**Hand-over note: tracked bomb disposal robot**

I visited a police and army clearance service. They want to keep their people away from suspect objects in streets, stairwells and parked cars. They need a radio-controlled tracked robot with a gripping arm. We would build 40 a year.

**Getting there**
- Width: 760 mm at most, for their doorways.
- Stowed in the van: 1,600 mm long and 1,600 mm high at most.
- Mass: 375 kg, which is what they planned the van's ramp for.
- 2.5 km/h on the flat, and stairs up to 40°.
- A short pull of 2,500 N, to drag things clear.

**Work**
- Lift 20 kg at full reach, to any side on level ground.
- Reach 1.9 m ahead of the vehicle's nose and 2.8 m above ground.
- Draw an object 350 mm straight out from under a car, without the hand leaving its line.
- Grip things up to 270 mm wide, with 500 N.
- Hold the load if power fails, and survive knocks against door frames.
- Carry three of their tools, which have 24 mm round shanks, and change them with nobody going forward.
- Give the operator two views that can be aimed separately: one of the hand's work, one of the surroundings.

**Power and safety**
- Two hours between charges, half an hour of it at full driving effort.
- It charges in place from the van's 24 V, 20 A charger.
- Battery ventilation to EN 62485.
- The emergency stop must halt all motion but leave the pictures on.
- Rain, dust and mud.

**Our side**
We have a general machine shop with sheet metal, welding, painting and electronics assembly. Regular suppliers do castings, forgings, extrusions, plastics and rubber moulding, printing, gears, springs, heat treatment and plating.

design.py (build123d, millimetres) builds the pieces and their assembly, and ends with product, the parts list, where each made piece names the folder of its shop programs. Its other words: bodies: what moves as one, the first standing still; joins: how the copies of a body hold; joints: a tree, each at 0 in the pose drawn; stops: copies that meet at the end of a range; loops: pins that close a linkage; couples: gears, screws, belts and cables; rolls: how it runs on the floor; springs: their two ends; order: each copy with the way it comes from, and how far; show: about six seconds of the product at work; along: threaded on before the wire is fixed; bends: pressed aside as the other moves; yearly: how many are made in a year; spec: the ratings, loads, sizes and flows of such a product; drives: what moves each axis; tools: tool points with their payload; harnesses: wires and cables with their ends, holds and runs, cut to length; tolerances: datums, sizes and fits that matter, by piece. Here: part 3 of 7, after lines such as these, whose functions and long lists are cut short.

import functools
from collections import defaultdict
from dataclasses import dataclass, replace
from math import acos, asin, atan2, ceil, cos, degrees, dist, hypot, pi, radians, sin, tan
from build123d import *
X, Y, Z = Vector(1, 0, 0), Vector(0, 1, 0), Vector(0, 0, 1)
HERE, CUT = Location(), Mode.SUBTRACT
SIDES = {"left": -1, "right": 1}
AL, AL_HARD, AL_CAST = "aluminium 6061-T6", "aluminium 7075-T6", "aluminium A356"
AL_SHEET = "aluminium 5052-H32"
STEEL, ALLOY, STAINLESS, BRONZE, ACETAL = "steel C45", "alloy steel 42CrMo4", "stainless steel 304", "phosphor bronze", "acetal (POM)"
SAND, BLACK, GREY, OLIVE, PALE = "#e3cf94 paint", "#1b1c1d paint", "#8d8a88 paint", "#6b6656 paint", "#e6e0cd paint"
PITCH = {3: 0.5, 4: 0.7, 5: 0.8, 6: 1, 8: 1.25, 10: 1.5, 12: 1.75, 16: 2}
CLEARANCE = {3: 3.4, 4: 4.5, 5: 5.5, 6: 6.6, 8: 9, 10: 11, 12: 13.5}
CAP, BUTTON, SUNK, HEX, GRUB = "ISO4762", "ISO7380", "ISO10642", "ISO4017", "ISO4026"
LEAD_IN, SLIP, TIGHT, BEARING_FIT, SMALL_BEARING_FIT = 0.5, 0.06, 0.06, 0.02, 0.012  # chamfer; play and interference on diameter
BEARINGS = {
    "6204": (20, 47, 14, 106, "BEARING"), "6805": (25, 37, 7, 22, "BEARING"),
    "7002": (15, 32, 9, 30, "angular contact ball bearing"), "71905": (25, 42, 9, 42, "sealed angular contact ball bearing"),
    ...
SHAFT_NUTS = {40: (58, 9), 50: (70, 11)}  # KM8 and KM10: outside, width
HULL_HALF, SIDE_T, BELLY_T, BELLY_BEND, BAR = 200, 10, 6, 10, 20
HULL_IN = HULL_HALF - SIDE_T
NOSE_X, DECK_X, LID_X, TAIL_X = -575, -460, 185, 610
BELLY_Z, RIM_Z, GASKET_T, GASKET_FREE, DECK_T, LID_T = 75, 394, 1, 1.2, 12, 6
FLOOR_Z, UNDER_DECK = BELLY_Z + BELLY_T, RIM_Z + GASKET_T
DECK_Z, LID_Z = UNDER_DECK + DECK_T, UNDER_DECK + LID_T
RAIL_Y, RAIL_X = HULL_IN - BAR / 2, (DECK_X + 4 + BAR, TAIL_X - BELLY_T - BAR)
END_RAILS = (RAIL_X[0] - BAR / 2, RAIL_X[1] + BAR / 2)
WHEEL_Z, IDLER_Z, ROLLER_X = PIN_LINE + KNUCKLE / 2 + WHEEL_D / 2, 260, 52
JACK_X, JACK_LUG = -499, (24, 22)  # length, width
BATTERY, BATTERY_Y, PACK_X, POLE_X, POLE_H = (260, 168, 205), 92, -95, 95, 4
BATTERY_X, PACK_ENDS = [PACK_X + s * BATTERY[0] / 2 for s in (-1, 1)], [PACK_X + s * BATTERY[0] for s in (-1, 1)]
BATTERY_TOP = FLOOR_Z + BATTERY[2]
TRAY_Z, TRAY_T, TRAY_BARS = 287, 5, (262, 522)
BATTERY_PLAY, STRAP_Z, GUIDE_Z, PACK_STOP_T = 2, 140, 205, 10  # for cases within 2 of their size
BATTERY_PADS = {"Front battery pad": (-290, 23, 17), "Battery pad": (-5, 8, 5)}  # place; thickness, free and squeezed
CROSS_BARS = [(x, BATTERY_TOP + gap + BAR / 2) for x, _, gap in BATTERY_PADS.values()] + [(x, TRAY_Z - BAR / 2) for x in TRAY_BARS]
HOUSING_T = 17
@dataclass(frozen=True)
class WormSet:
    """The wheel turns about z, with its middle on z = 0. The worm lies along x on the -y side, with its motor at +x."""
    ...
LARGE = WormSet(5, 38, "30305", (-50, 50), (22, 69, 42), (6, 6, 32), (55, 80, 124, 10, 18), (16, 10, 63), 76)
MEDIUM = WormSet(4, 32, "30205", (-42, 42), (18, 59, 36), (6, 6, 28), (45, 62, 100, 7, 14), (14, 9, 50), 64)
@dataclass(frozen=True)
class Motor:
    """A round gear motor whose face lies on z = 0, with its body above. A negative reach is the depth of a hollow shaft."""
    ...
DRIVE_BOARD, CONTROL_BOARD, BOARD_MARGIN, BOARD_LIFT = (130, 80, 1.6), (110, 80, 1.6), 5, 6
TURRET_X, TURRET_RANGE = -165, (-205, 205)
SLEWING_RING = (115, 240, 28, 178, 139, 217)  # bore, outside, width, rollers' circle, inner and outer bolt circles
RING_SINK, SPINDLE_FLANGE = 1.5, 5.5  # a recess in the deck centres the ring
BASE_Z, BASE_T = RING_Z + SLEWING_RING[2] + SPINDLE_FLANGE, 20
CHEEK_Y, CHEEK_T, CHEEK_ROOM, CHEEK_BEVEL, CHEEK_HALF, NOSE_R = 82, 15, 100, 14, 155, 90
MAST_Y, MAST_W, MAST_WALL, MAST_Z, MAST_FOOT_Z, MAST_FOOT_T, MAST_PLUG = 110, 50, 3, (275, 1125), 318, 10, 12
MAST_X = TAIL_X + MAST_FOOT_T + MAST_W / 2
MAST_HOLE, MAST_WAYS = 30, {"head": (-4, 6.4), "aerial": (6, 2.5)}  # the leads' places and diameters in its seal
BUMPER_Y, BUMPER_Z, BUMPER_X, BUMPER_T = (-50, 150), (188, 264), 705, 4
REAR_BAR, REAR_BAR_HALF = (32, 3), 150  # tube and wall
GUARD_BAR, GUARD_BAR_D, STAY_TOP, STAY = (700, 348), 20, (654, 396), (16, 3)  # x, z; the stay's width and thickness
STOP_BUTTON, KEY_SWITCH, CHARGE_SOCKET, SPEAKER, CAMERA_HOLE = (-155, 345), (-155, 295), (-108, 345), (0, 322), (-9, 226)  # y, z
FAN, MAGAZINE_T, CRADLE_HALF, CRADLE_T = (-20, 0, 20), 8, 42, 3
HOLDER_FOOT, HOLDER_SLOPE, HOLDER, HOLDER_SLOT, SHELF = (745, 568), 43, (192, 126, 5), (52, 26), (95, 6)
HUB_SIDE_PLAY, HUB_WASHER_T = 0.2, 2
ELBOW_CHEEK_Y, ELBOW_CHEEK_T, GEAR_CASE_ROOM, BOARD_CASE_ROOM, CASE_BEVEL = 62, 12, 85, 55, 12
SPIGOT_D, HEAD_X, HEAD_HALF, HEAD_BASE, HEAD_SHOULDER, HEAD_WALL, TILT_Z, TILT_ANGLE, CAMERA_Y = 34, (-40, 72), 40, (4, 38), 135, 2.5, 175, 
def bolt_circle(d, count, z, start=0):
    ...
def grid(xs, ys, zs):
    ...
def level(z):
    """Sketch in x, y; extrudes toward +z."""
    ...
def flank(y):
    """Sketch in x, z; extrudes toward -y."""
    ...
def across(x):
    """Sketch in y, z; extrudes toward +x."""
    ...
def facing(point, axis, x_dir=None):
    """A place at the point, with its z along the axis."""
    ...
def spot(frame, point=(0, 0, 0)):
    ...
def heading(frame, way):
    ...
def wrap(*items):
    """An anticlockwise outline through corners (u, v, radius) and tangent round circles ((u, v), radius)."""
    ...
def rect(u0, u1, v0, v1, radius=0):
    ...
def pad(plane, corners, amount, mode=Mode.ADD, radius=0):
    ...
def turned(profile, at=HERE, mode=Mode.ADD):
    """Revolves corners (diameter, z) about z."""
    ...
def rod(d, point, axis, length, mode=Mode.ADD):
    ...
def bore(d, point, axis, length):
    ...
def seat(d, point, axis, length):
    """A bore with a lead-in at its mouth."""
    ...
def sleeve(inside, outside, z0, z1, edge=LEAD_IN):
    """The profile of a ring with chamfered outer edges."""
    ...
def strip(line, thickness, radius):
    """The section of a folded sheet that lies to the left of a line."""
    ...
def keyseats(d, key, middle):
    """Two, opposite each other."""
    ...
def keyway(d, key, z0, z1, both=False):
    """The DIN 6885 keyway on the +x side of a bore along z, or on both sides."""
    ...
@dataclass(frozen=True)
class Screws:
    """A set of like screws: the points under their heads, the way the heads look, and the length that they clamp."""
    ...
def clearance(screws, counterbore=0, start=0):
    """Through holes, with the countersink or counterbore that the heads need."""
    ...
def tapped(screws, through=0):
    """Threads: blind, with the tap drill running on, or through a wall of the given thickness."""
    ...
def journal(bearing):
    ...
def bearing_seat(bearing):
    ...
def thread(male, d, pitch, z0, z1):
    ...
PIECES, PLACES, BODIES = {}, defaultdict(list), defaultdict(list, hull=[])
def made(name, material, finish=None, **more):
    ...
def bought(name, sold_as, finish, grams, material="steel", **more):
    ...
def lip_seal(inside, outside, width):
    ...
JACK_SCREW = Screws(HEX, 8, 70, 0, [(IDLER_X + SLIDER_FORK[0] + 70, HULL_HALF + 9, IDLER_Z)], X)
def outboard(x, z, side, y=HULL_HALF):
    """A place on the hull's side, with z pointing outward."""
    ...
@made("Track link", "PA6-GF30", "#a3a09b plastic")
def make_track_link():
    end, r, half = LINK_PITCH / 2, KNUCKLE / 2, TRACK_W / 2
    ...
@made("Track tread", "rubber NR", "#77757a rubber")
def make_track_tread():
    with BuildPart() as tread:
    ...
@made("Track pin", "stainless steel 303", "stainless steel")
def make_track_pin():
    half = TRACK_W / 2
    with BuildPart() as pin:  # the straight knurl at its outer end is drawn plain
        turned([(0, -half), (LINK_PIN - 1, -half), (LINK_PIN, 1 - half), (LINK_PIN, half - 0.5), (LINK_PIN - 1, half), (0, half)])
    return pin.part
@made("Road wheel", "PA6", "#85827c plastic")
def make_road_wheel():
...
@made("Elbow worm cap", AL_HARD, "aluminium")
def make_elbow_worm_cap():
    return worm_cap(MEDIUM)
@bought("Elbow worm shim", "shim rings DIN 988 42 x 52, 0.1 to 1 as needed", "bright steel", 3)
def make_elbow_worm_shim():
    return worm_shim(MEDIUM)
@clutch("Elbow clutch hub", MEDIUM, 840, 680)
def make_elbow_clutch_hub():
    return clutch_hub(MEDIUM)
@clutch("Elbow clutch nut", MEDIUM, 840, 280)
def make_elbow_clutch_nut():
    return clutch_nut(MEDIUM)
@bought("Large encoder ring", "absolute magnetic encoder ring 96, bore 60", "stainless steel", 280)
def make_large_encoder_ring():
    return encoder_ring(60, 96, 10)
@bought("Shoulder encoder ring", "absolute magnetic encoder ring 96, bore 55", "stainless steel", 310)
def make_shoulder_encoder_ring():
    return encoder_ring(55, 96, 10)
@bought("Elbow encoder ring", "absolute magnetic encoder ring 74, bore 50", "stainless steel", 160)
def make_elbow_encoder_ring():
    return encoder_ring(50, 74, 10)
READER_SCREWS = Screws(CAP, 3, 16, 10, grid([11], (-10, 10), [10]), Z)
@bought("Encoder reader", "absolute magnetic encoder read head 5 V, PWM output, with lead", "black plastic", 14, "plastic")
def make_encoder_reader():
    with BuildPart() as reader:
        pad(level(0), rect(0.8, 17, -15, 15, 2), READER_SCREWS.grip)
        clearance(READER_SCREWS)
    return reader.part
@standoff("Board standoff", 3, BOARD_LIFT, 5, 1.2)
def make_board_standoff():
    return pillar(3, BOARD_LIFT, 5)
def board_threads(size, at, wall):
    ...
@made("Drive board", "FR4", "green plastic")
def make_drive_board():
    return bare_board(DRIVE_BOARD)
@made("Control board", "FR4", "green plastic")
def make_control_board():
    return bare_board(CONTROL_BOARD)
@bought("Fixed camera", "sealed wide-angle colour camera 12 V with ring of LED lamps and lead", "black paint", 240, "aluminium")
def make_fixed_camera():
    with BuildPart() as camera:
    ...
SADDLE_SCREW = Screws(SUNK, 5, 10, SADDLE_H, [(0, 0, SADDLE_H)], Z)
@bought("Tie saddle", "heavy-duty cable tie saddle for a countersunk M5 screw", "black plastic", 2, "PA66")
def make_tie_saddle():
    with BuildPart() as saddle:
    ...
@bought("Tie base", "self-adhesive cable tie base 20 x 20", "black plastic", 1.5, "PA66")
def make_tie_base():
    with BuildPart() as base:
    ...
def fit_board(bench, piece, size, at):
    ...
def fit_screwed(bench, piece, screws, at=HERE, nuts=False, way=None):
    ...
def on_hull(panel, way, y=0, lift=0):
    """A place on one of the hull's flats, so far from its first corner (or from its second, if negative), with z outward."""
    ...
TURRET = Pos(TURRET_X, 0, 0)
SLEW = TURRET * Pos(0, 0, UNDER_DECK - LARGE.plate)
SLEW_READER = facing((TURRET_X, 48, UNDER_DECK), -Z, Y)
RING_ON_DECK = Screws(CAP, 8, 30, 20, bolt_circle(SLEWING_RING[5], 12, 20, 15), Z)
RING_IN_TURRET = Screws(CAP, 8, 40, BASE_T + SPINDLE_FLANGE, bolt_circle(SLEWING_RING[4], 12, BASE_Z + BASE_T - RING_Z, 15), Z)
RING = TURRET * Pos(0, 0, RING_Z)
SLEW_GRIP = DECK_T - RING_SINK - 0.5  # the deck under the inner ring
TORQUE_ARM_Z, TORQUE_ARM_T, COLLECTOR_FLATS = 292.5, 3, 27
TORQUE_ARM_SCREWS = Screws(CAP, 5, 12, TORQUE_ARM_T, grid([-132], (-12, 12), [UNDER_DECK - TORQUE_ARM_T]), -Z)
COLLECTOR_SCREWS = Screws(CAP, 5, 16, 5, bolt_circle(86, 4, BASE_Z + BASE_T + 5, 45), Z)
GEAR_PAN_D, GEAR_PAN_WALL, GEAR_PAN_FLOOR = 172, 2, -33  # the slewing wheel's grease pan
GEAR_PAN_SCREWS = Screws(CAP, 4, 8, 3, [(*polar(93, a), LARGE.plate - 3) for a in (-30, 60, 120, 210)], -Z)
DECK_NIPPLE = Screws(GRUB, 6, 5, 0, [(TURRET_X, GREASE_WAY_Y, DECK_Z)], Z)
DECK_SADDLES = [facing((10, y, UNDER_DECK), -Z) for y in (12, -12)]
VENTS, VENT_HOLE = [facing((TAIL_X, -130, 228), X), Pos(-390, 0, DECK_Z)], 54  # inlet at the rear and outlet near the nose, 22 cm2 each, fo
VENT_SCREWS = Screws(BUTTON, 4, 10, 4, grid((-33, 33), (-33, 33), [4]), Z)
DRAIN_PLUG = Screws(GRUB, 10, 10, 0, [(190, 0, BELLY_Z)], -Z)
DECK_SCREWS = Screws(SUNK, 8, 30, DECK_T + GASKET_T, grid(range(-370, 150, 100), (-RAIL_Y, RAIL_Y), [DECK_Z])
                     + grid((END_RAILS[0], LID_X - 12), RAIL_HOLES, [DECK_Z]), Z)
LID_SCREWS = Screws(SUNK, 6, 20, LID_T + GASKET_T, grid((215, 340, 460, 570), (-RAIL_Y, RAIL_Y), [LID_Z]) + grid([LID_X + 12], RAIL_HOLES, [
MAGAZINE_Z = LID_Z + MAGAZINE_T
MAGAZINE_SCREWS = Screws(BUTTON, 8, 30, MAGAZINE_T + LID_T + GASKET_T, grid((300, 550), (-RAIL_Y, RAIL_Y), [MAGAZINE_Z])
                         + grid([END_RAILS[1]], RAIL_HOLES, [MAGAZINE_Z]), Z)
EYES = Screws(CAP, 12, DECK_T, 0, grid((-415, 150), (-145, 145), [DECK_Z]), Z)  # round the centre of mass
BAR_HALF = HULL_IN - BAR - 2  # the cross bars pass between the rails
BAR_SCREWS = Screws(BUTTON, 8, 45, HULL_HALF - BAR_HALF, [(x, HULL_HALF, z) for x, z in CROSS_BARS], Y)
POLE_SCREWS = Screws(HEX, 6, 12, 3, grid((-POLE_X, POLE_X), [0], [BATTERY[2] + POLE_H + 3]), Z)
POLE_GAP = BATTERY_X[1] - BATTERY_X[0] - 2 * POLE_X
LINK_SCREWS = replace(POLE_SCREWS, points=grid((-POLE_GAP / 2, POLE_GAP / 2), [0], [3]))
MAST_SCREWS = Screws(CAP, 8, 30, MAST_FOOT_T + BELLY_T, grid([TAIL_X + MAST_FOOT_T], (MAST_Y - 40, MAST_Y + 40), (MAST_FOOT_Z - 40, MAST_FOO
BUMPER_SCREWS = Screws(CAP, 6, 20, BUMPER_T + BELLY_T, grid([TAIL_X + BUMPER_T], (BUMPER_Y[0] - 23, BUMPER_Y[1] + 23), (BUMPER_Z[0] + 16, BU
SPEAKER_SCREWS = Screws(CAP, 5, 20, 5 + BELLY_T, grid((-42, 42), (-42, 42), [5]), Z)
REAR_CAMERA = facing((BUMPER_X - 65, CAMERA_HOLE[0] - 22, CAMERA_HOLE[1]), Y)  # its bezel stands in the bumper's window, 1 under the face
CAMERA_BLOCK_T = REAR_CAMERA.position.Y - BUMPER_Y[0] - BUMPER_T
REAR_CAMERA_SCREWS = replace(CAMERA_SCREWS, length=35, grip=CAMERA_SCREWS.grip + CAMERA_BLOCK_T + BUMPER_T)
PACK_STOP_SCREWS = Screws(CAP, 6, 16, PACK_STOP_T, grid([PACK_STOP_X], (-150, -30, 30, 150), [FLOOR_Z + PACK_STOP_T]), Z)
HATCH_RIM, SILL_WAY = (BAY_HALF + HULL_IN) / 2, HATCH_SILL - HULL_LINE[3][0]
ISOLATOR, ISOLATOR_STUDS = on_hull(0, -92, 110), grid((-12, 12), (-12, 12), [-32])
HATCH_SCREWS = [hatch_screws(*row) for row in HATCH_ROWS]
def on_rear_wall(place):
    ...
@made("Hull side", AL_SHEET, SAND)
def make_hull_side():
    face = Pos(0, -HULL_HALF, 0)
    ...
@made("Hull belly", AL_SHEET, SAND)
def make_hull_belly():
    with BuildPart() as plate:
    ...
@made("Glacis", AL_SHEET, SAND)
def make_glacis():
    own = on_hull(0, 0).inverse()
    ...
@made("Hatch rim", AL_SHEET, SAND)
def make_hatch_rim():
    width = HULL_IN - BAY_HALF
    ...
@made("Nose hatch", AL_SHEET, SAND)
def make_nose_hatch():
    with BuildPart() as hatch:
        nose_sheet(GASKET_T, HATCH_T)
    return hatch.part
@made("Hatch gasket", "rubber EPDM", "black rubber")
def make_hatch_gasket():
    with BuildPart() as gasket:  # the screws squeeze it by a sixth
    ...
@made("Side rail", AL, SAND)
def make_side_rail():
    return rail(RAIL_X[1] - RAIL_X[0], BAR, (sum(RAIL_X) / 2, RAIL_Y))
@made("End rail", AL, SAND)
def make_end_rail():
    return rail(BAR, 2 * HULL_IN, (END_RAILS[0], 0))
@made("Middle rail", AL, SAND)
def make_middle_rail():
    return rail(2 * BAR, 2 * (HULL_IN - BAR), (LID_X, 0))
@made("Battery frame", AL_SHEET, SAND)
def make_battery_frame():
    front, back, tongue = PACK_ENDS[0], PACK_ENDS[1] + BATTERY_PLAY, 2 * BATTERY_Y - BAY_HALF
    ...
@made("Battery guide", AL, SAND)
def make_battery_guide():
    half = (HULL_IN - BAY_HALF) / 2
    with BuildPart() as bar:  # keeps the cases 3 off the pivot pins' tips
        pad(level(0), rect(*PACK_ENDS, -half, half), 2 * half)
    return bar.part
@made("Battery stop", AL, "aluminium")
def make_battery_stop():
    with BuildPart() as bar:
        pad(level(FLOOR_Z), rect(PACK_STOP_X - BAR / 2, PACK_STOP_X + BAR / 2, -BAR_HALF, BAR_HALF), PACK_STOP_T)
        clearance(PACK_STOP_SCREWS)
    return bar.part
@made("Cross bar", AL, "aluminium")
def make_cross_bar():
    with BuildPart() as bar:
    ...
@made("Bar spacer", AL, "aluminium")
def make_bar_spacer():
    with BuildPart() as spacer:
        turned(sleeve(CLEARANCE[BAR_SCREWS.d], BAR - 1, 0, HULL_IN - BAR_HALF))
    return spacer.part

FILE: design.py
@bought("Battery", "lead-gel battery 12 V 80 Ah, 260 x 168 x 205, M6 poles", "dark grey plastic", 25000, "lead and plastic", threads=POLE_SCREWS.threads())
def make_battery():
    x, y, z = BATTERY[0] / 2, BATTERY[1] / 2, BATTERY[2]
    with BuildPart() as battery:
        pad(level(0), rect(-x, x, -y, y, 8), z)
        for s in (-1, 1):
            rod(18, (s * POLE_X, 0, z), Z, POLE_H)
        tapped(POLE_SCREWS)
    return battery.part


@bought("Battery link", f"flexible braided copper link 35 mm2, sleeved, M6 eyes {POLE_GAP} apart", "tinned copper", 45, "copper")
def make_battery_link():
    end, thick = POLE_GAP / 2, LINK_SCREWS.grip
    with BuildPart() as link:
        pad(flank(10), strip([(-end - 10, 0), (14 - end, 0), (-12, 6), (12, 6), (end - 14, 0), (end + 10, 0)], thick, 8), 20)
        clearance(LINK_SCREWS)
    return link.part


@bought("Battery strap", "endless polyester strap 25 x 1, tensioned and welded round a pack", "black fabric", 45, "fabric")
def make_battery_strap():
    x, y = BATTERY[0], BATTERY[1] / 2
    with BuildPart() as strap:  # a hook behind it draws the pack out
        for thick, mode in ((1, Mode.ADD), (0, CUT)):
            pad(level(0), rect(-x - thick, x + thick, -y - thick, y + thick, 8 + thick), 25, mode)
    return strap.part


def pad_section(name):
    """Its ramp leads it under the cross bar."""
    _, free, squeezed = BATTERY_PADS[name]
    return [(-BAR / 2, 0), (BAR / 2 + 12, 0), (BAR / 2 + 12, squeezed - 2), (BAR / 2, free), (-BAR / 2, free)]


def battery_pad(name):
    with BuildPart() as sponge:  # firm EPDM sponge on a battery's lid, drawn as cut
        pad(flank(65), pad_section(name), 130)
    return sponge.part


@made("Battery pad", "foam", "black foam")
def make_battery_pad():
    return battery_pad("Battery pad")


@made("Front battery pad", "foam", "black foam")
def make_front_battery_pad():
    return battery_pad("Front battery pad")


@bought("Battery isolator", f"sealed two-pole battery isolator, 2 x 200 A 48 V, with lockable handle and M6 studs, for a {VENT_HOLE} mm hole", "black plastic", 260, "plastic",
        threads=[{"male": True, "d": 6, "pitch": PITCH[6], "from": [x, y, z], "to": [x, y, z - 11]} for x, y, z in ISOLATOR_STUDS])
def make_battery_isolator():
    with BuildPart() as switch:
        pad(level(0), rect(-39, 39, -39, 39, 6), VENT_SCREWS.grip)
        turned([(0, -30), (VENT_HOLE - 1, -30), (VENT_HOLE - 1, 12, 3), (0, 12)])
        pad(level(12), rect(-6, 6, -25, 25, 5), 16)
        for p in ISOLATOR_STUDS:
            turned([(0, -11), (6, -11), (6, 0), (14, 0), (14, 2), (0, 2)], Pos(*p))
        clearance(VENT_SCREWS)
    return switch.part


@bought("Breather", f"louvred enclosure vent with water trap and flame screen, 22 cm2, for a {VENT_HOLE} mm hole", SAND, 70, "PA66")
def make_breather():
    with BuildPart() as vent:
        pad(level(0), rect(-39, 39, -39, 39, 6), VENT_SCREWS.grip)
        turned([(0, 0), (60, 0), (60, 23), (74, 23), (74, 12), (78, 12), (78, 26, 3), (0, 26)])
        bore(VENT_HOLE, (0, 0, 0), Z, 23)
        for turn in (HERE, Rot(0, 0, 90)):
            pad(Plane(turn).offset(7), rect(-32, 32, -17.5, 17.5), 16, CUT)
        clearance(VENT_SCREWS)
    return vent.part


@made("Deck gasket", "rubber EPDM", "black rubber")
def make_deck_gasket():
    with BuildPart() as gasket:  # drawn as cut; the screws squeeze it by a sixth
        pad(level(RIM_Z), rect(DECK_X, TAIL_X, -HULL_HALF, HULL_HALF, 4), GASKET_FREE)
        for x0, x1 in ((RAIL_X[0], LID_X - BAR), (LID_X + BAR, RAIL_X[1])):
            pad(level(RIM_Z), rect(x0, x1, BAR - HULL_IN, HULL_IN - BAR, 4), GASKET_FREE, CUT)
        for screws in (DECK_SCREWS, LID_SCREWS, MAGAZINE_SCREWS):
            clearance(screws, start=LID_T - 1)
    return gasket.part


@made("Deck", AL, SAND)
def make_deck():
    with BuildPart() as deck:
        pad(level(UNDER_DECK), rect(DECK_X, LID_X - 0.5, -HULL_HALF, HULL_HALF, 4), DECK_T)
        bore(70, (TURRET_X, 0, DECK_Z), -Z, DECK_T)
        bore(SLEWING_RING[1] + 0.2, (TURRET_X, 0, DECK_Z), -Z, RING_SINK)
        bore(SLEWING_RING[3] + 12, (TURRET_X, 0, DECK_Z), -Z, DECK_T - SLEW_GRIP)  # frees the inner ring
        housing_holes(LARGE, SLEW, SLEW_GRIP, DECK_T - SLEW_GRIP)
        bore(VENT_HOLE, VENTS[1].position, -Z, DECK_T)
        tapped(VENT_SCREWS.at(VENTS[1]), DECK_T)
        tapped(TORQUE_ARM_SCREWS.at(TURRET), DECK_T)
        clearance(DECK_SCREWS)
        tapped(RING_ON_DECK.at(RING), DECK_T)
        tapped(EYES, DECK_T)
        tapped(DECK_NIPPLE, DECK_T)
        for screws in (READER_SCREWS.at(SLEW_READER), GEAR_PAN_SCREWS.at(SLEW), *[SADDLE_SCREW.at(at) for at in DECK_SADDLES]):
            tapped(screws)
    return deck.part


@made("Gear pan", "PA12", "black plastic")
def make_gear_pan():
    d, wall, floor, top, rim = GEAR_PAN_D, GEAR_PAN_WALL, GEAR_PAN_FLOOR, LARGE.plate, LARGE.clutch[2] + 4
    with BuildPart(mode=Mode.PRIVATE) as housing:
        pad(level(floor), rect(-d, d, -d, LARGE.width / 2 - LARGE.distance + 0.4), top - floor)
        bore(LARGE.outside + 1, (0, 0, floor), Z, top - floor)
    with BuildPart() as pan:  # with the worm's housing it encloses the slewing wheel, and keeps its grease off the batteries
        turned([(rim, floor), (d, floor), (d, top), (d - 2 * wall, top), (d - 2 * wall, floor + wall), (rim + 2 * wall, floor + wall), (rim + 2 * wall, floor + 12), (rim, floor + 12)])
        for x, y, z in GEAR_PAN_SCREWS.points:
            pad(Plane((0, 0, z), (x, y, 0), Z), [(d / 2 - 1, -7), (d / 2 + 13, -7, 5), (d / 2 + 13, 7, 5), (d / 2 - 1, 7)], GEAR_PAN_SCREWS.grip)
        add(housing.part, mode=CUT)
        pad(flank(d), rect(-3, 3, top - 8, top + 3, 2.5), d, CUT)  # for the encoder's lead
        clearance(GEAR_PAN_SCREWS)
    return pan.part


@made("Rear lid", AL_SHEET, SAND)
def make_rear_lid():
    with BuildPart() as lid:
        pad(level(UNDER_DECK), rect(LID_X + 0.5, TAIL_X, -HULL_HALF, HULL_HALF, 4), LID_T)
        clearance(LID_SCREWS)
        clearance(MAGAZINE_SCREWS)
    return lid.part


@bought("Lifting eye", "low lifting eye bolt M12", "blackened steel", 70, threads=thread(True, EYES.d, PITCH[EYES.d], 0, -DECK_T))
def make_lifting_eye():
    with BuildPart() as eye:
        turned([(0, -DECK_T), (EYES.d, -DECK_T), (EYES.d, 0), (28, 0), (24, 5), (0, 5)])
        turned(rect(18, 32, -4, 4, 2.5), facing((0, 0, 17), Y))
    return eye.part


def roller_ring(size, screws, outer):
    """One ring of a crossed roller bearing; the rollers are drawn as a ridge on the inner one."""
    inside, outside, width, circle = size[:4]
    race, edge = (circle + 0.1, outside) if outer else (circle, inside)
    with BuildPart() as ring:
        turned([(edge, 0), (race, 0), (race, 0.3 * width), (race + 0.4 * width, width / 2), (race, 0.7 * width), (race, width), (edge, width)])
        if outer:
            clearance(screws, width - screws.grip)
        else:
            for x, y, _ in screws.points:
                bore(screws.d, (x, y, 0), Z, width)
    return ring.part


SLEWING_RING_NAME = "sealed, bolted crossed roller bearing 115 x 240 x 28, static 135 kN"


@bought("Slewing outer ring", SLEWING_RING_NAME, "blackened steel", 3971, "bearing steel")
def make_slewing_outer_ring():
    return roller_ring(SLEWING_RING, RING_ON_DECK, True)


@bought("Slewing inner ring", SLEWING_RING_NAME, "ground steel", 2829, "bearing steel", threads=RING_IN_TURRET.threads(SLEWING_RING[2]))
def make_slewing_inner_ring():
    return roller_ring(SLEWING_RING, RING_IN_TURRET, False)


def clutch_end(size, hollow):
    """The end of a joint's shaft: the clutch's seat, a relief and the thread for its nut."""
    d, (low, high) = size.clutch[0], size.hub
    end = low - SHAFT_NUTS[d - 5][1] - 1
    return [(hollow + 2, end), (d - 7.5, end), (d - 5, end + 1.25), (d - 5, low + 0.5), (d - 7.5, low + 0.5), (d - 7.5, low + 3.5), (d - 1, low + 3.5),
            (d - SLIP, low + 4), (d - SLIP, high)], [(hollow, end + 1)]


@made("Turret spindle", STEEL, "zinc steel")
def make_turret_spindle():
    top, pilot = BASE_Z - UNDER_DECK + LARGE.plate, SLEWING_RING[0] - SLIP
    end, mouth = clutch_end(LARGE, 34)
    with BuildPart() as spindle:
        turned(end + [(59, LARGE.hub[1]), (60 - SLIP, LARGE.hub[1] + 1), (60 - SLIP, top - 14),
                      (pilot - 2, top - 14), (pilot, top - 13), (pilot, top - SPINDLE_FLANGE), (160, top - SPINDLE_FLANGE), (160, top), (42, top), (34, top - 4)] + mouth)
        keyseats(*LARGE.hub_keys)
        clearance(RING_IN_TURRET.at(SLEW.inverse() * RING))
    return spindle.part


COLLECTOR_NAME = "sealed flanged slip ring with gasket, four ways of 40 A and six screened signal ways, 170 mm stem, with potted leads"


@bought("Collector housing", COLLECTOR_NAME, "black paint", 620, "aluminium")
def make_collector_housing():
    with BuildPart() as housing:  # it also shuts the spindle against rain
        turned([(30.1, 0), (98, 0), (98, COLLECTOR_SCREWS.grip), (72, COLLECTOR_SCREWS.grip), (72, 85, 3), (0, 85), (0, 70), (44.1, 70), (44.1, 8), (30.1, 8)], Pos(0, 0, BASE_Z + BASE_T))
        clearance(COLLECTOR_SCREWS)
    return housing.part


@bought("Collector stem", COLLECTOR_NAME, "aluminium", 380, "aluminium")
def make_collector_stem():
    top, end = BASE_Z + BASE_T, TORQUE_ARM_Z - 2
    with BuildPart() as stem:
        turned([(0, end), (30, end), (30, top + 8.05), (44, top + 8.05), (44, top + 69.95), (0, top + 69.95)])
        for side in SIDES.values():
            pad(level(end), rect(-15, 15, *sorted((side * COLLECTOR_FLATS / 2, side * 16))), 8, CUT)
    return stem.part


@made("Torque arm", AL_SHEET, "aluminium")
def make_torque_arm():
    top, half = UNDER_DECK - TORQUE_ARM_T, COLLECTOR_FLATS / 2
    with BuildPart() as arm:  # its fork keeps the collector's stem from turning
        pad(flank(22), strip([(-144, top), (-93, top), (-93, TORQUE_ARM_Z), (16, TORQUE_ARM_Z)], TORQUE_ARM_T, 4), 44)
        pad(level(TORQUE_ARM_Z), rect(-18, 30, -half, half, 3), TORQUE_ARM_T, CUT)
        clearance(TORQUE_ARM_SCREWS)
    return arm.part


TURRET_MOTOR = Motor(68, 235, LARGE.stub[0], -41, LARGE.key)
TURRET_MOTOR_NAME = "planetary gear motor 24 V 300 W, 40 to 1, 75 rpm, 33 N m, hollow shaft 22, with spring-applied brake and encoder"


@bought("Turret motor", TURRET_MOTOR_NAME, "black paint", 4100)
def make_turret_motor():
    with BuildPart() as motor:
        flanged_motor(TURRET_MOTOR, LARGE)
    return motor.part


@bought("Turret motor shaft", TURRET_MOTOR_NAME, "bright steel", 100)
def make_turret_motor_shaft():
    return motor_shaft(TURRET_MOTOR)


# ---------------------------------------------------------------- electrics on the tray

TRAY_TOP = TRAY_Z + TRAY_T
TRAY_SCREWS = Screws(BUTTON, 6, 16, TRAY_T, grid(TRAY_BARS, (-143.5, 143.5), [TRAY_TOP]), Z)
HULL_DRIVE_BOARD = Pos(350, 80, TRAY_TOP + BOARD_LIFT) * Rot(0, 0, 90)
HULL_CONTROL_BOARD = Pos(455, 55, TRAY_TOP + BOARD_LIFT) * Rot(0, 0, 90)
STUD_FOOT, LUG_T, UNIT_EAR_T, BUS_LINK = 2, 1, 3.5, (65, 18, 3)
# place, size, terminal studs
UNITS = {
    "Main fuse": ((254, -80), (34, 116, 34), [(0, 22 * k) for k in range(-2, 3)]),
    "Minus bar": ((255, 60), (32, 156, 24), [(0, 22 * k) for k in (-2, -1, 0, 1, 2, 3, -3)]),
    "Contactor": ((335, -124), (56, 44, 34), [(-16, 0), (16, 0)]),
    "Arm breakers": ((335, -63), (56, 48, 34), [(-16, -11), (16, -11), (-16, 11)]),
    "Track amplifier": ((460, -78), (110, 136, 34), [(-44, -46), (-44, 4), (-44, 40)]),
    "Data radio": ((455, 132), (76, 32, 40), []),
}


def unit_screws(name):
    x = UNITS[name][1][0] / 2 + 5
    return Screws(CAP, 4, 8, UNIT_EAR_T, grid((-x, x), [0], [UNIT_EAR_T]), Z)


def unit_place(name):
    return Pos(*UNITS[name][0], TRAY_TOP)


def stud_threads(name):
    _, size, terminals = UNITS[name]
    return [{"male": True, "d": 6, "pitch": PITCH[6], "from": [x, y, size[2] + STUD_FOOT], "to": [x, y, size[2] + 15]} for x, y in terminals]


def tray_unit(name):
    _, (length, width, height), terminals = UNITS[name]
    with BuildPart() as unit:
        pad(level(0), rect(-length / 2, length / 2, -width / 2, width / 2, 4), height)
        pad(level(0), rect(-length / 2 - 10, length / 2 + 10, -8, 8, 4), UNIT_EAR_T)
        for x, y in terminals:
            turned([(0, 0), (14, 0), (14, STUD_FOOT), (6, STUD_FOOT), (6, 15), (0, 15)], Pos(x, y, height))
        clearance(unit_screws(name))
    return unit.part


@bought("Main fuse", "fuse block 32 V with M6 studs: a 125 A fuse in each of two battery inputs; outputs fused 200 A main, 25 A charging, 5 A logic",
        "black plastic", 240, "plastic", threads=stud_threads("Main fuse"))
def make_main_fuse():
    return tray_unit("Main fuse")


@bought("Minus bar", "insulated busbar 250 A with seven M6 studs", "black plastic", 215, "plastic", threads=stud_threads("Minus bar"))
def make_minus_bar():
    return tray_unit("Minus bar")


@bought("Contactor", "DC contactor 250 A, coil 24 V 0.3 A, with mirror contact, and a 24 V relay that switches its precharge resistor",
        "black plastic", 430, "plastic", threads=stud_threads("Contactor"))
def make_contactor():
    return tray_unit("Contactor")


@bought("Arm breakers", "two self-resetting circuit breakers 40 A 32 V on one feed stud", "black plastic", 110, "plastic", threads=stud_threads("Arm breakers"))
def make_arm_breakers():
    return tray_unit("Arm breakers")


@bought("Track amplifier", "two-channel DC motor controller 24 V, 2 x 80 A, with 24 V torque-off input, protected brake outputs, encoder inputs and CAN",
        "aluminium", 850, "aluminium", threads=stud_threads("Track amplifier"))
def make_track_amplifier():
    return tray_unit("Track amplifier")


@bought("Data radio", "UHF radio modem 12 V with audio link", "aluminium", 180, "aluminium")
def make_data_radio():
    return tray_unit("Data radio")


@made("Bus link", "copper")
def make_bus_link():
    span, width, thick = BUS_LINK
    with BuildPart() as link:
        pad(level(0), rect(-width / 2, span + width / 2, -width / 2, width / 2, width / 2), thick)
        for x in (0, span):
            bore(CLEARANCE[6], (x, 0, 0), Z, thick)
    return link.part


@made("Tray", AL_SHEET, "aluminium")
def make_tray():
    with BuildPart() as tray:
        pad(level(TRAY_Z), rect(222, 532, -167, 167, 8), TRAY_T)
        clearance(TRAY_SCREWS)
        for name in UNITS:
            tapped(unit_screws(name).at(unit_place(name)), TRAY_T)
        board_threads(DRIVE_BOARD, HULL_DRIVE_BOARD, TRAY_T)
        board_threads(CONTROL_BOARD, HULL_CONTROL_BOARD, TRAY_T)
    return tray.part


def panel_device(head):
    turned([(0, -40), (20, -40), (20, -16), (22, -16), (22, 0), (29.5, 0)] + head)


PANEL_THREAD = thread(True, 22, 1.5, 0, -16)


@bought("Stop button", "emergency stop button 22 mm, 30 mm head, twist release, 2 NC, 24 V 3 A", "#7a2a1e plastic", 45, "plastic", threads=PANEL_THREAD)
def make_stop_button():
    with BuildPart() as button:
        panel_device([(29.5, 9), (18, 9), (18, 15), (30, 15), (30, 28, 5), (0, 30)])
    return button.part

@bought("Key switch", "key switch 22 mm, 24 V 10 A: off, on, and reset with spring return", "black plastic", 45, "plastic", threads=PANEL_THREAD)
def make_key_switch():
    with BuildPart() as switch:
        panel_device([(29.5, 10), (24, 12), (0, 12)])
        pad(flank(1.5), rect(-10, 10, 10, 32, 5), 3)
    return switch.part


@bought("Charging socket", "sealed charging socket 22 mm, 2 poles, 25 A, with cap", "black plastic", 40, "plastic", threads=PANEL_THREAD)
def make_charging_socket():
    with BuildPart() as socket:
        panel_device([(29.5, 3), (26, 3), (26, 16, 2), (0, 16)])
    return socket.part


@bought("Panel nut", "panel nut M22 x 1.5", "black plastic", 2, "plastic", threads=thread(False, 22, 1.5, 0, 6))
def make_panel_nut():
    with BuildPart() as nut:
        with BuildSketch():
            RegularPolygon(14, 8, major_radius=False)
            Circle(11, mode=CUT)
        extrude(amount=6)
    return nut.part


@bought("Loudspeaker", "weatherproof intercom loudspeaker 8 ohm 10 W, with lead", "black plastic", 520, "plastic")
def make_loudspeaker():
    with BuildPart() as speaker:
        pad(level(0), rect(-50, 50, -50, 50, 8), 5)
        turned([(0, 5), (80, 5), (86, 56), (80, 56), (60, 30), (36, 30), (30, 52, 8), (0, 52)])
        clearance(SPEAKER_SCREWS)
    return speaker.part


def grommet(inside, hole, wall):
    with BuildPart() as ring:
        turned([(inside, 2), (hole + 4, 2), (hole + 4, 0), (hole, 0), (hole, -wall), (1.25 * hole, -wall), (hole, -wall - 2), (inside, -wall - 2)])
    return ring.part


@bought("Grommet", "rubber grommet for a 12 mm hole in 6 mm plate, bore 4", "black rubber", 1.5, "rubber")
def make_grommet():
    return grommet(4, 12, BELLY_T)


@made("Bumper", AL_SHEET, BLACK)
def make_bumper():
    (y0, y1), t = BUMPER_Y, BUMPER_T
    with BuildPart() as bumper:
        pad(level(BUMPER_Z[0]), strip([(TAIL_X + t, y0 - 34), (TAIL_X + t, y0), (BUMPER_X, y0), (BUMPER_X, y1), (TAIL_X + t, y1), (TAIL_X + t, y1 + 34)], t, 5),
            BUMPER_Z[1] - BUMPER_Z[0])
        bore(42, (BUMPER_X, *CAMERA_HOLE), -X, t)
        bore(30, (BUMPER_X, (y0 + y1) / 2, CAMERA_HOLE[1]), -X, t)  # towing eye
        clearance(replace(BUMPER_SCREWS, grip=t))
        clearance(REAR_CAMERA_SCREWS.at(REAR_CAMERA))
    return bumper.part


@made("Camera block", AL, BLACK)
def make_camera_block():
    with BuildPart() as block:  # sets the camera's window clear of the bumper's bend
        pad(level(0), rect(3, 37, -34, 34), -CAMERA_BLOCK_T)
        clearance(REAR_CAMERA_SCREWS)
    return block.part


@made("Tow plate", AL_SHEET, BLACK)
def make_tow_plate():
    (y0, y1), front = BUMPER_Y, TAIL_X + 14
    with BuildPart() as plate:  # closes the bumper from below, and carries the 3000 N of a shackle through both holes
        pad(level(BUMPER_Z[0]), [(front, y0, 3), (BUMPER_X, y0, 9), (BUMPER_X, y1, 9), (front, y1, 3)], -BUMPER_T)
        bore(30, (BUMPER_X - 40, (y0 + y1) / 2, BUMPER_Z[0]), -Z, BUMPER_T)
    return plate.part


REAR_BAR_AT = facing((BUMPER_X - BUMPER_T / 2, 0, BUMPER_Z[1] + REAR_BAR[0] / 2), Y)
STAY_Y, STAY_LENGTH = MAST_Y - MAST_W / 2 - STAY[1], round(dist(GUARD_BAR, STAY_TOP), 1)
STAY_AT = facing((STAY_TOP[0], STAY_Y, STAY_TOP[1]), Y, (GUARD_BAR[0] - STAY_TOP[0], 0, GUARD_BAR[1] - STAY_TOP[1]))
STAY_SCREW = Screws(CAP, 5, 16, STAY[1], [(GUARD_BAR[0], STAY_Y + STAY[1], GUARD_BAR[1])], Y)
STAY_BOLT = Screws(CAP, 5, 60, STAY[1] + MAST_W, [(STAY_TOP[0], STAY_Y, STAY_TOP[1])], -Y)
GUARD_BAR_AT = facing((GUARD_BAR[0], BUMPER_Y[0] + BUMPER_T, GUARD_BAR[1]), Y)


@made("Rear guard", AL_SHEET, BLACK)
def make_rear_guard():
    face, front, back, low, (x, z) = BUMPER_Y[0] + BUMPER_T, TAIL_X + 14, BUMPER_X - 22, BUMPER_Z[1], GUARD_BAR
    with BuildPart() as plate:  # with its two bars it shields the loudspeaker and the mast's foot
        pad(flank(face), wrap((front, low, 0), (back, low, 0), (back, low + 36, 6), (x + 14, low + 48, 6), (GUARD_BAR, 16), (front + 20, RIM_Z - 8, 10), (front, RIM_Z - 8, 4)), BUMPER_T)
        for u, v in ((front + 30, z + 2), (front + 26, z - 46)):
            bore(26, (u, face, v), -Y, BUMPER_T)
    return plate.part


@made("Guard bar", AL, BLACK)
def make_guard_bar():
    with BuildPart() as bar:
        turned(sleeve(0, GUARD_BAR_D, 0, STAY_Y - GUARD_BAR_AT.position.Y))
        tapped(STAY_SCREW.at(GUARD_BAR_AT.inverse()))
    return bar.part


@made("Guard stay", STAINLESS, "stainless steel")
def make_guard_stay():
    half = STAY[0] / 2
    with BuildPart() as stay:
        pad(level(0), rect(-half, STAY_LENGTH + half, -half, half, half), STAY[1])
        for x in (0, STAY_LENGTH):
            bore(CLEARANCE[STAY_SCREW.d], (x, 0, 0), Z, STAY[1])
    return stay.part


@made("Rear bar", AL, "#4a4b49 paint")
def make_rear_bar():
    d, wall = REAR_BAR
    with BuildPart() as tube:
        turned(rect(d - 2 * wall, d, -REAR_BAR_HALF, REAR_BAR_HALF))
    return tube.part


@bought("Rear bar cap", "rubber end plug for a round tube 32 x 3", "black rubber", 12, "rubber EPDM")
def make_rear_bar_cap():
    d, wall = REAR_BAR
    plug = d - 2 * wall + 0.8
    with BuildPart() as cap:
        turned([(0, -12), (plug - 2, -12), (plug, -10), (plug, 0), (d, 0), (d, 5, 3), (0, 5)])
    return cap.part


# ---------------------------------------------------------------- mast

MAST_TOP = Pos(MAST_X, MAST_Y, MAST_Z[1] + MAST_PLUG)
SPIGOT_SCREWS = Screws(GRUB, 6, 8, 0, [(0, 25 - SLIP / 2, -6)], Y)
AERIAL_SCREWS = Screws(CAP, 5, 70, 12 + MAST_W, grid([MAST_X + MAST_W / 2 + 12], [MAST_Y - 14], (500, 960)), X)
MAST_BAND_Z, MAST_BLANK = 1014, Screws(BUTTON, 6, 8, 0, [(MAST_X, MAST_Y - MAST_W / 2, 810)], -Y)  # the screw blanks an accessory's thread
AERIAL, AERIAL_LEAD = (MAST_X + MAST_W / 2 + 18, MAST_Y + 62), (MAST_X + MAST_W / 2, MAST_Y + 8, 500)


@made("Mast", AL, BLACK)
def make_mast():
    half = MAST_W / 2
    with BuildPart() as mast:
        pad(level(MAST_Z[0]), rect(MAST_X - half, MAST_X + half, MAST_Y - half, MAST_Y + half, 5), MAST_Z[1] - MAST_Z[0])
        half -= MAST_WALL
        pad(level(MAST_Z[0]), rect(MAST_X - half, MAST_X + half, MAST_Y - half, MAST_Y + half, 5 - MAST_WALL), MAST_Z[1] - MAST_Z[0], CUT)
        bore(25, (MAST_X, MAST_Y, MAST_FOOT_Z), -X, MAST_W)  # for the leads of head and aerial
        bore(12, AERIAL_LEAD, -X, 2 * MAST_WALL)
        clearance(AERIAL_SCREWS)
        clearance(STAY_BOLT)
        tapped(MAST_BLANK, MAST_WALL)
    return mast.part


@made("Mast foot", AL, BLACK)
def make_mast_foot():
    with BuildPart() as foot:
        pad(across(TAIL_X), rect(MAST_Y - 52, MAST_Y + 52, MAST_FOOT_Z - 52, MAST_FOOT_Z + 52, 10), MAST_FOOT_T)
        bore(MAST_HOLE, (TAIL_X, MAST_Y, MAST_FOOT_Z), X, MAST_FOOT_T)
        clearance(MAST_SCREWS)
    return foot.part


@made("Mast plug", AL, BLACK)
def make_mast_plug():
    half, inner = MAST_W / 2, MAST_W / 2 - MAST_WALL - 0.2
    with BuildPart() as plug:
        pad(level(-MAST_PLUG), rect(-half, half, -half, half, 5), MAST_PLUG)
        pad(level(-24), rect(-inner, inner, -inner, inner, 4), 24)
        seat(SPIGOT_D, (0, 0, 0), -Z, 24)
        for side in SIDES.values():
            tapped(SPIGOT_SCREWS.at(Pos(0, 1, 0)).sided(side), 12)
    return plug.part


@bought("Mast end cap", "ribbed insert for square tube 50 x 50 x 3, with weep hole", "black plastic", 11, "LDPE")
def make_mast_end_cap():
    half, inner = MAST_W / 2, MAST_W / 2 - MAST_WALL
    with BuildPart() as cap:
        pad(level(0), rect(-half, half, -half, half, 5), -4)
        pad(level(0), rect(-inner, inner, -inner, inner, 5 - MAST_WALL), 14)
        pad(level(0), rect(2 - inner, inner - 2, 2 - inner, inner - 2, 1), 14, CUT)
        Hole(1)
    return cap.part


@bought("Mast seal", f"cable entry seal IP66 for a {MAST_HOLE} mm hole, two ways", "black rubber", 9, "rubber EPDM")
def make_mast_seal():
    with BuildPart() as seal:  # drawn as it closes on the leads; the head's four cables are bedded in sealant here
        turned([(0, -BELLY_T - 3), (MAST_HOLE + 6, -BELLY_T - 3), (MAST_HOLE + 6, -BELLY_T), (MAST_HOLE, -BELLY_T), (MAST_HOLE, 0), (MAST_HOLE - 2, 2), (0, 2)])
        for way, d in MAST_WAYS.values():
            with Locations((way, 0)):
                Hole(d / 2)
    return seal.part


@bought("Data aerial", "UHF collinear aerial, 610 long, with two stand-off brackets and coaxial lead", "black plastic", 620, "plastic")
def make_data_aerial():
    x, y = AERIAL_LEAD[0], AERIAL[1]
    with BuildPart() as aerial:
        turned([(0, 470), (30, 470, 10), (30, 980), (24, 985), (24, 1050), (30, 1055), (30, 1090, 10), (0, 1090)], Pos(*AERIAL))
        for _, _, z in AERIAL_SCREWS.points:
            pad(level(z - 12), [(x, MAST_Y - 22), (x + 12, MAST_Y - 22), (x + 12, y - 30), (x + 24, y), (x + 8, y), (x, y - 24)], 24)
        clearance(AERIAL_SCREWS)
    return aerial.part


@bought("Mast band", "stainless steel cable tie 8 x 0.5", "stainless steel", 9, "stainless steel")
def make_mast_band():
    corner = MAST_W / 2 - 5
    with BuildPart() as band:  # steadies the aerial's top
        for thick, mode in ((0.5, Mode.ADD), (0, CUT)):
            rounds = [((MAST_X + u * corner, MAST_Y + v * corner), 5 + thick) for u, v in ((-1, 1), (-1, -1), (1, -1))]
            pad(level(MAST_BAND_Z - 4), wrap(*rounds, (AERIAL, 12 + thick)), 8, mode)
    return band.part


# ---------------------------------------------------------------- tool magazine

SLOPE = Pos(HOLDER_FOOT[0], 0, HOLDER_FOOT[1]) * Rot(0, HOLDER_SLOPE, 0) * Rot(0, 0, 180)  # x runs up the holder's face
HOLDER_SCREWS = Screws(SUNK, 5, 10, HOLDER[2], grid((20, 78), (-28, 28), [0]), Z)
CLIP_SCREWS, CLIP_THROAT = Screws(BUTTON, 5, 14, 10, grid([20], (-11, 11), [-HOLDER[2] - SHELF[1] - 10]), -Z), (76, 19)
HANDLE_SCREWS = Screws(SUNK, 6, 20, MAGAZINE_T, grid([616], (-150, -10), [LID_Z]), -Z)
HANDLE = (14, 58, 28)  # rod, height, bend radius
RAIL_SCREWS = Screws(BUTTON, 5, 16, 5 + CRADLE_T, grid((665, 710), [-CRADLE_HALF - CRADLE_T - 5], [545]), -Y)


@made("Magazine base", AL_SHEET, BLACK)
def make_magazine_base():
    half = [(LID_X + 1, 196, 10), (490, 296, 30), (570, 262, 40), (630, 180, 30)]
    with BuildPart() as base:
        pad(level(LID_Z), [(x, -y, r) for x, y, r in half] + half[::-1], MAGAZINE_T)
        for angle in FAN:
            pad(Plane(TURRET * Rot(0, 0, angle)).offset(LID_Z), rect(530, 660, -26, 26, 20), MAGAZINE_T, CUT)  # the tool's tip rests in here
        pad(level(LID_Z), rect(MAST_X - MAST_W / 2 - 2, BUMPER_X, MAST_Y - MAST_W / 2 - 2, MAST_Y + MAST_W / 2 + 2, 5), MAGAZINE_T, CUT)
        clearance(MAGAZINE_SCREWS)
        clearance(HANDLE_SCREWS)
    return base.part


@made("Cradle side", AL_SHEET, BLACK)
def make_cradle_side():
    low, high = (spot(SLOPE, (x, 0, -HOLDER[2] - SHELF[1]))[::2] for x in (0, SHELF[0]))
    with BuildPart() as side:
        pad(flank(CRADLE_T / 2), [(394, MAGAZINE_Z), (690, MAGAZINE_Z), (low[0], 510, 30), tuple(low), tuple(high), (510, high[1] + 6, 70), (394, 515, 40)], CRADLE_T)
        clearance(RAIL_SCREWS.at(Pos(0, CRADLE_HALF + CRADLE_T / 2, 0)))
    return side.part


def tool_slot():
    pad(level(0), rect(HOLDER_SLOT[0], HOLDER[0] + 30, -HOLDER_SLOT[1] / 2, HOLDER_SLOT[1] / 2, HOLDER_SLOT[1] / 2), -HOLDER[2] - SHELF[1], CUT)


@made("Cradle shelf", AL_SHEET, BLACK)
def make_cradle_shelf():
    with BuildPart() as shelf:
        pad(level(-HOLDER[2] - SHELF[1]), rect(0, SHELF[0], -CRADLE_HALF - 10, CRADLE_HALF + 10, 4), SHELF[1])
        tool_slot()
        tapped(HOLDER_SCREWS, SHELF[1])
        tapped(CLIP_SCREWS, SHELF[1])
    return shelf.part


@made("Tool clip", ACETAL, "black plastic")
def make_tool_clip():
    end, slot = SHELF[0], HOLDER_SLOT[1] / 2
    half = [(6, slot + 7, 3), (end, slot + 7, 2), (end, slot + 2, 1), (CLIP_THROAT[0], CLIP_THROAT[1] / 2, 3), (CLIP_THROAT[0] - 7, slot, 2), (34, slot, 8)]
    with BuildPart() as clip:  # two spring fingers snap behind a tool's 24 mm shank, with about 70 N
        pad(level(-HOLDER[2] - SHELF[1]), [(x, -y, r) for x, y, r in half] + half[::-1], -CLIP_SCREWS.grip)
        clearance(CLIP_SCREWS)
    return clip.part


@made("Tool holder", AL, PALE)
def make_tool_holder():
    length, half, slot = HOLDER[0], HOLDER[1] / 2, HOLDER_SLOT[1] / 2
    with BuildPart() as holder:
        pad(level(-HOLDER[2]), rect(0, length, -half, half, 5), HOLDER[2])
        tool_slot()
        pad(level(0), [(length - 14, -slot), (length, -slot - 6), (length, slot + 6), (length - 14, slot)], -HOLDER[2], CUT)  # lead-in
        clearance(HOLDER_SCREWS)
    return holder.part


@made("Tool rest", AL, "aluminium")
def make_tool_rest():
    x, _, z = RAIL_SCREWS.points[0]
    with BuildPart() as rest:
        pad(flank(-CRADLE_HALF - CRADLE_T), [(x - 15, z - 10), (x + 165, z - 22), (x + 165, z + 2), (x - 15, z + 14)], 5, radius=5)
        clearance(RAIL_SCREWS)
    return rest.part


@made("Magazine handle", STAINLESS)
def make_magazine_handle():
    (x, y0, _), (_, y1, _) = HANDLE_SCREWS.points
    with BuildPart() as handle:
        with BuildLine():
            FilletPolyline((x, y0, MAGAZINE_Z), (x, y0, MAGAZINE_Z + HANDLE[1]), (x, y1, MAGAZINE_Z + HANDLE[1]), (x, y1, MAGAZINE_Z), radius=HANDLE[2])
        with BuildSketch(Plane((x, y0, MAGAZINE_Z))):
            Circle(HANDLE[0] / 2)
        sweep()
        tapped(HANDLE_SCREWS)
    return handle.part


def fit_hull(bench):
    """MIG welded; the seams are dressed flush under the hatch's gasket."""
    belly = bench.put("Hull belly")
    bench.put("Battery frame", Pos(0, 0, FLOOR_Z), travel=330, weld=belly)
    plates, rails = [], []
    for side in SIDES.values():
        plates.append(bench.put("Hull side", Pos(0, HULL_HALF if side > 0 else -HULL_IN, 0), Y * side, weld=belly))
        bench.put("Jack lug", Pos(JACK_X, side * JACK_SCREW.points[0][1], IDLER_Z), Y * side, weld=plates[-1])
        bench.put("Hatch rim", Pos(0, side * HATCH_RIM, 0), -X, weld=[plates[-1], belly])
        bench.put("Battery guide", Pos(0, side * HATCH_RIM, GUIDE_Z), travel=170, weld=plates[-1])
        rails.append(bench.put("Side rail", Pos(sum(RAIL_X) / 2, side * RAIL_Y, RIM_Z), weld=plates[-1]))
    bench.put("Glacis", on_hull(0, 0), heading(on_hull(0, 0), Z), weld=plates)
    for x in END_RAILS:
        bench.put("End rail", Pos(x, 0, RIM_Z), weld=plates)
    bench.put("Middle rail", Pos(LID_X, 0, RIM_Z), weld=rails)


def fit_walls(bench):
    fit_screwed(bench, "Battery isolator", VENT_SCREWS, ISOLATOR)
    fit_screwed(bench, "Breather", VENT_SCREWS, VENTS[0])
    bench.screw(DRAIN_PLUG)
    for piece, place in (("Stop button", STOP_BUTTON), ("Key switch", KEY_SWITCH), ("Charging socket", CHARGE_SOCKET)):
        bench.put(piece, on_rear_wall(place), X)
        bench.put("Panel nut", on_rear_wall(place) * Pos(0, 0, -BELLY_T - 6), -X, 40)
    fit_screwed(bench, "Loudspeaker", SPEAKER_SCREWS, on_rear_wall(SPEAKER), True)
    bench.put("Grommet", on_rear_wall(CAMERA_HOLE), X, 20, snap="Hull belly-1")
    group = bench.aside()
    mast = group.put("Mast")
    group.put("Mast foot", way=-X, weld=mast)
    group.put("Mast plug", MAST_TOP, weld=mast)
    aerial = fit_screwed(group, "Data aerial", AERIAL_SCREWS, nuts=True)
    group.step([group.copy("Mast band", tie=[mast, aerial])], in_place="tied")
    group.screw(MAST_BLANK)
    group.put("Mast end cap", Pos(MAST_X, MAST_Y, MAST_Z[0]), -Z, 30, press=mast)
    bench.fit(group, "mast", X)
    bench.screw(MAST_SCREWS, True)
    bench.put("Mast seal", on_rear_wall((MAST_Y, MAST_FOOT_Z)), -X, 30, press="Hull belly-1")
    group = bench.aside()  # TIG welded
    bumper = group.put("Bumper")
    group.put("Tow plate", way=-Z, weld=bumper)
    bar = group.put("Rear bar", REAR_BAR_AT, weld=bumper)
    group.put("Guard bar", GUARD_BAR_AT, Y, weld=group.put("Rear guard", way=-Y, weld=bumper))
    group.put("Camera block", REAR_CAMERA, [Y * 6, X * -80])
    fit_screwed(group, "Fixed camera", REAR_CAMERA_SCREWS, REAR_CAMERA, True, [X * -80])
    for side in SIDES.values():
        group.put("Rear bar cap", facing(spot(REAR_BAR_AT, (0, 0, side * REAR_BAR_HALF)), Y * side), Y * side, 20, press=bar)
    bench.fit(group, "bumper", X, 120)
    bench.screw(BUMPER_SCREWS, [X * -60, Y * -30, Z * 220])
    bench.put("Guard stay", STAY_AT, X)
    bench.screw(STAY_BOLT, True)
    bench.screw(STAY_SCREW)


def fit_cross_bars(bench, bars):
    for side in SIDES.values():
        bench.step([bench.copy("Bar spacer", outboard(x, z, side, BAR_HALF)) for x, z in bars], [Y * -side * 25, Z * 140])
    for x, z in bars:
        bench.put("Cross bar", Pos(x, 0, z), travel=140)
    for side in SIDES.values():
        bench.screw(replace(BAR_SCREWS, points=[(x, HULL_HALF, z) for x, z in bars]).sided(side))


def fit_batteries(bench):
    """Each string is strapped into a pack, which slides in and out through the nose with deck and arm in place."""
    fit_cross_bars(bench, CROSS_BARS[:2])
    for word, side in SIDES.items():
        pack = bench.aside(Pos(0, side * BATTERY_Y, 0))
        cases = [pack.put("Battery", Pos(x, 0, FLOOR_Z), X) for x in BATTERY_X]
        pack.step([pack.copy("Battery strap", Pos(PACK_X, 0, STRAP_Z), tie=cases)], in_place="tied")
        fit_screwed(pack, "Battery link", LINK_SCREWS, Pos(PACK_X, 0, BATTERY_TOP + POLE_H))
        for (piece, (x, *_)), case in zip(BATTERY_PADS.items(), cases):
            pack.put(piece, Pos(x, 0, BATTERY_TOP), glue=case)
        bench.fit(pack, f"{word} battery pack", -X, 760)
    fit_screwed(bench, "Battery stop", PACK_STOP_SCREWS, way=[Z * 20, X * -230])


def fit_hatch(bench):
    group = bench.aside()
    group.put("Hatch gasket", way=X + Z * 0.3, travel=200, glue=group.put("Nose hatch"))
    bench.fit(group, "nose hatch", -X - Z * 0.3, 200)
    for screws in HATCH_SCREWS:
        bench.screw(screws)


def fit_tray(bench):
    group = bench.aside()
    group.put("Tray")
    for name in UNITS:
        fit_screwed(group, name, unit_screws(name), unit_place(name))
    fit_board(group, "Drive board", DRIVE_BOARD, HULL_DRIVE_BOARD)
    fit_board(group, "Control board", CONTROL_BOARD, HULL_CONTROL_BOARD)
    bench.fit(group, "tray", Z, 130)
    bench.screw(TRAY_SCREWS)

def fit_terminal_nuts(bench):
    """Copper links lead from the main fuse over the contactor to the amplifier and the arm's breakers; the other studs take ring terminals."""
    posts = {(name, k): unit_place(name) * Pos(*stud["from"]) for name in UNITS for k, stud in enumerate(stud_threads(name))}
    links = {("Main fuse", 0): ("Contactor", 0), ("Contactor", 1): ("Track amplifier", 0), ("Arm breakers", 1): ("Track amplifier", 1)}
    bench.step([bench.copy("Bus link", posts[start]) for start in links], Z, 80)
    PIECES["Lock nut M6"] = {"bought": "ISO10511 M6"}
    bench.step([bench.copy("Lock nut M6", at * Pos(0, 0, BUS_LINK[2] if post in (*links, *links.values()) else LUG_T)) for post, at in posts.items()], Z, 80)
    bench.step([bench.copy("Lock nut M6", ISOLATOR * facing((x, y, z - LUG_T), -Z)) for x, y, z in ISOLATOR_STUDS], [heading(ISOLATOR, Z * -60), X * -160])
    bench.screw(replace(POLE_SCREWS, length=10, points=grid((BATTERY_X[0] - POLE_X, BATTERY_X[1] + POLE_X), (-BATTERY_Y, BATTERY_Y), [BATTERY_TOP + POLE_H + LUG_T])))


def fit_magazine(bench):
    fit_screwed(bench, "Rear lid", LID_SCREWS)
    group = bench.aside()
    base = group.put("Magazine base")
    cradles = [group.on(TURRET * Rot(0, 0, angle)) for angle in FAN]
    for cradle in cradles:  # TIG welded
        sides = [cradle.put("Cradle side", Pos(0, side * (CRADLE_HALF + CRADLE_T / 2), 0), weld=base) for side in SIDES.values()]
        cradle.put("Cradle shelf", SLOPE, weld=sides)
    fit_screwed(group, "Magazine handle", HANDLE_SCREWS, way=Z)
    fit_screwed(cradles[1], "Tool rest", RAIL_SCREWS, nuts=True, way=[X * 120])
    for cradle in cradles:
        fit_screwed(cradle, "Tool clip", CLIP_SCREWS, SLOPE, way=[heading(SLOPE, Z * -3), heading(SLOPE, X * 130)])
        fit_screwed(cradle, "Tool holder", HOLDER_SCREWS, SLOPE)
    bench.fit(group, "magazine", [Z * 60, X * -100, Z * 1150])
    bench.screw(MAGAZINE_SCREWS)


# ---------------------------------------------------------------- shoulder and elbow bearings


@dataclass(frozen=True)
class PitchJoint:
    """A hollow shaft in two roller bearings, in the frame of its worm wheel. Its nuts clamp the inner rings against its own
    shoulders, and the rollers make no thrust, so nothing draws the cheeks together."""
    word: str
    size: WormSet
    bearing: str
    half: float  # from the arm's middle to each cheek
    plate_t: float
    flange: float
    ring: tuple  # encoder ring, its diameter
    key: tuple
    first_screw: float
    abutment: float  # the bore of the shoulder behind the outer ring
    seat: float  # the hub's bore, which the bearings' journals pass freely
    seal: float  # its outside
    seal_t: float

    @property
    def middle(self):
        return self.size.plate + self.plate_t + self.half

    @property
    def hub_half(self):
        return self.half - HUB_WASHER_T - HUB_SIDE_PLAY

    @property
    def collar(self):
        return self.seal + 1

    @property
    def nut(self):
        """The thread at each end of the shaft."""
        return self.size.clutch[0] - 5

    @property
    def spigot(self):
        return BEARINGS[self.bearing][1] + 5

    def on_cheek(self, side):
        """On a cheek's outer face, with z outward, in the link's frame."""
        return facing((0, side * (self.half + self.plate_t), 0), Y * side, -X if side > 0 else X)

    @property
    def screws(self):
        return Screws(SUNK, 6, 25, self.plate_t, bolt_circle(self.flange - 12, 6, -self.plate_t, self.first_screw), -Z)


# The shoulder's bearings align themselves, as its tall cheeks lean under the worm's thrust.
SHOULDER_JOINT = PitchJoint("Shoulder", LARGE, "22211", CHEEK_Y, CHEEK_T, 134, ("Shoulder encoder ring", 96), (18, 11, 125), 0, 90, 65, 80, 5)
ELBOW_JOINT = PitchJoint("Elbow", MEDIUM, "NJ1010", ELBOW_CHEEK_Y, ELBOW_CHEEK_T, 115, ("Elbow encoder ring", 74), (16, 10, 100), 30, 73, 55, 68, 8)


def pitch_housing(joint):
    outside, floor, back = bearing_seat(joint.bearing), HOUSING_T - BEARINGS[joint.bearing][2], -joint.plate_t
    with BuildPart() as housing:
        turned([(joint.seal + 1, back), (joint.spigot - 1, back), (joint.spigot - SLIP, back + 0.5), (joint.spigot - SLIP, 0), (joint.flange, 0), (joint.flange, HOUSING_T - 1),
                (joint.flange - 2, HOUSING_T), (outside + 1, HOUSING_T), (outside, HOUSING_T - 0.5), (outside, floor),
                (joint.abutment, floor), (joint.abutment, back + joint.seal_t + 1), (joint.seal, back + joint.seal_t + 1), (joint.seal, back + 0.5)])
        tapped(joint.screws, HOUSING_T)
        tapped(READER_SCREWS.at(Pos(joint.ring[1] / 2, 0, HOUSING_T)), HOUSING_T)
    return housing.part


def pitch_shaft(joint):
    (d, _, width, *_), size, middle = BEARINGS[joint.bearing], joint.size, joint.seat - SLIP
    near, far, tight = size.hub[1], 2 * joint.middle - size.hub[1] + 10, journal(joint.bearing)
    first, last, tip = near + width, far - 10 - width, far + SHAFT_NUTS[joint.nut][1] + 1
    end, mouth = clutch_end(size, 25)
    step, relief = [(d - 1, near)] * (d > size.clutch[0]), joint.nut - 2.5
    with BuildPart() as shaft:
        turned(end + step + [(tight, near + 0.5), (tight, first), (middle - 1, first), (middle, first + 1.5), (middle, last - 1.5), (middle - 1, last), (tight, last),
                      (tight, far - 4), (d - 1, far - 3.5), (relief, far - 3.5), (relief, far - 0.5),
                      (joint.nut, far - 0.5), (joint.nut, tip - 1.25), (relief, tip), (27, tip), (25, tip - 1)] + mouth)
        keyseats(*size.hub_keys)
        keyseats(joint.seat, joint.key, joint.middle)
    return shaft.part


def pitch_hub(joint, outside, allowance=0):
    """Bored by the allowance and broached after welding; each end carries a thrust washer."""
    d, collar, half = joint.seat, joint.collar - 0.2, joint.hub_half + 1.5
    end = [(outside, joint.hub_half - 0.5), (outside - 1, joint.hub_half), (collar, joint.hub_half), (collar, half), (d + 2, half), (d - allowance, half - 1 - allowance / 2)]
    with BuildPart() as hub:
        turned(end + [(across_d, -z) for across_d, z in reversed(end)])
        keyway(d, joint.key, -half, half, both=True)
    return hub.part


def hub_thrust_washer(joint, outside):
    """Faced at assembly to set the arm's side play. It bears side loads only."""
    with BuildPart() as washer:
        turned(rect(joint.collar, outside, 0, HUB_WASHER_T))
    return washer.part


def cheek_holes(joint, at, side):
    face = at * joint.on_cheek(side)
    seat(joint.spigot, face.position, heading(face, -Z), joint.plate_t)
    clearance(joint.screws.at(face))


@made("Shoulder housing", AL_HARD, "aluminium")
def make_shoulder_housing():
    return pitch_housing(SHOULDER_JOINT)


@made("Elbow housing", AL_HARD, "aluminium")
def make_elbow_housing():
    return pitch_housing(ELBOW_JOINT)


@made("Shoulder shaft", ALLOY, "bright steel")
def make_shoulder_shaft():
    return pitch_shaft(SHOULDER_JOINT)


@made("Elbow shaft", ALLOY, "bright steel")
def make_elbow_shaft():
    return pitch_shaft(ELBOW_JOINT)


def pitch_seal(joint):
    return lip_seal(joint.seat - 0.1, joint.seal, joint.seal_t)


@bought("Shoulder seal", "shaft seal 65 x 80 x 5, NBR", "black rubber", 14, "rubber NBR")
def make_shoulder_seal():
    return pitch_seal(SHOULDER_JOINT)
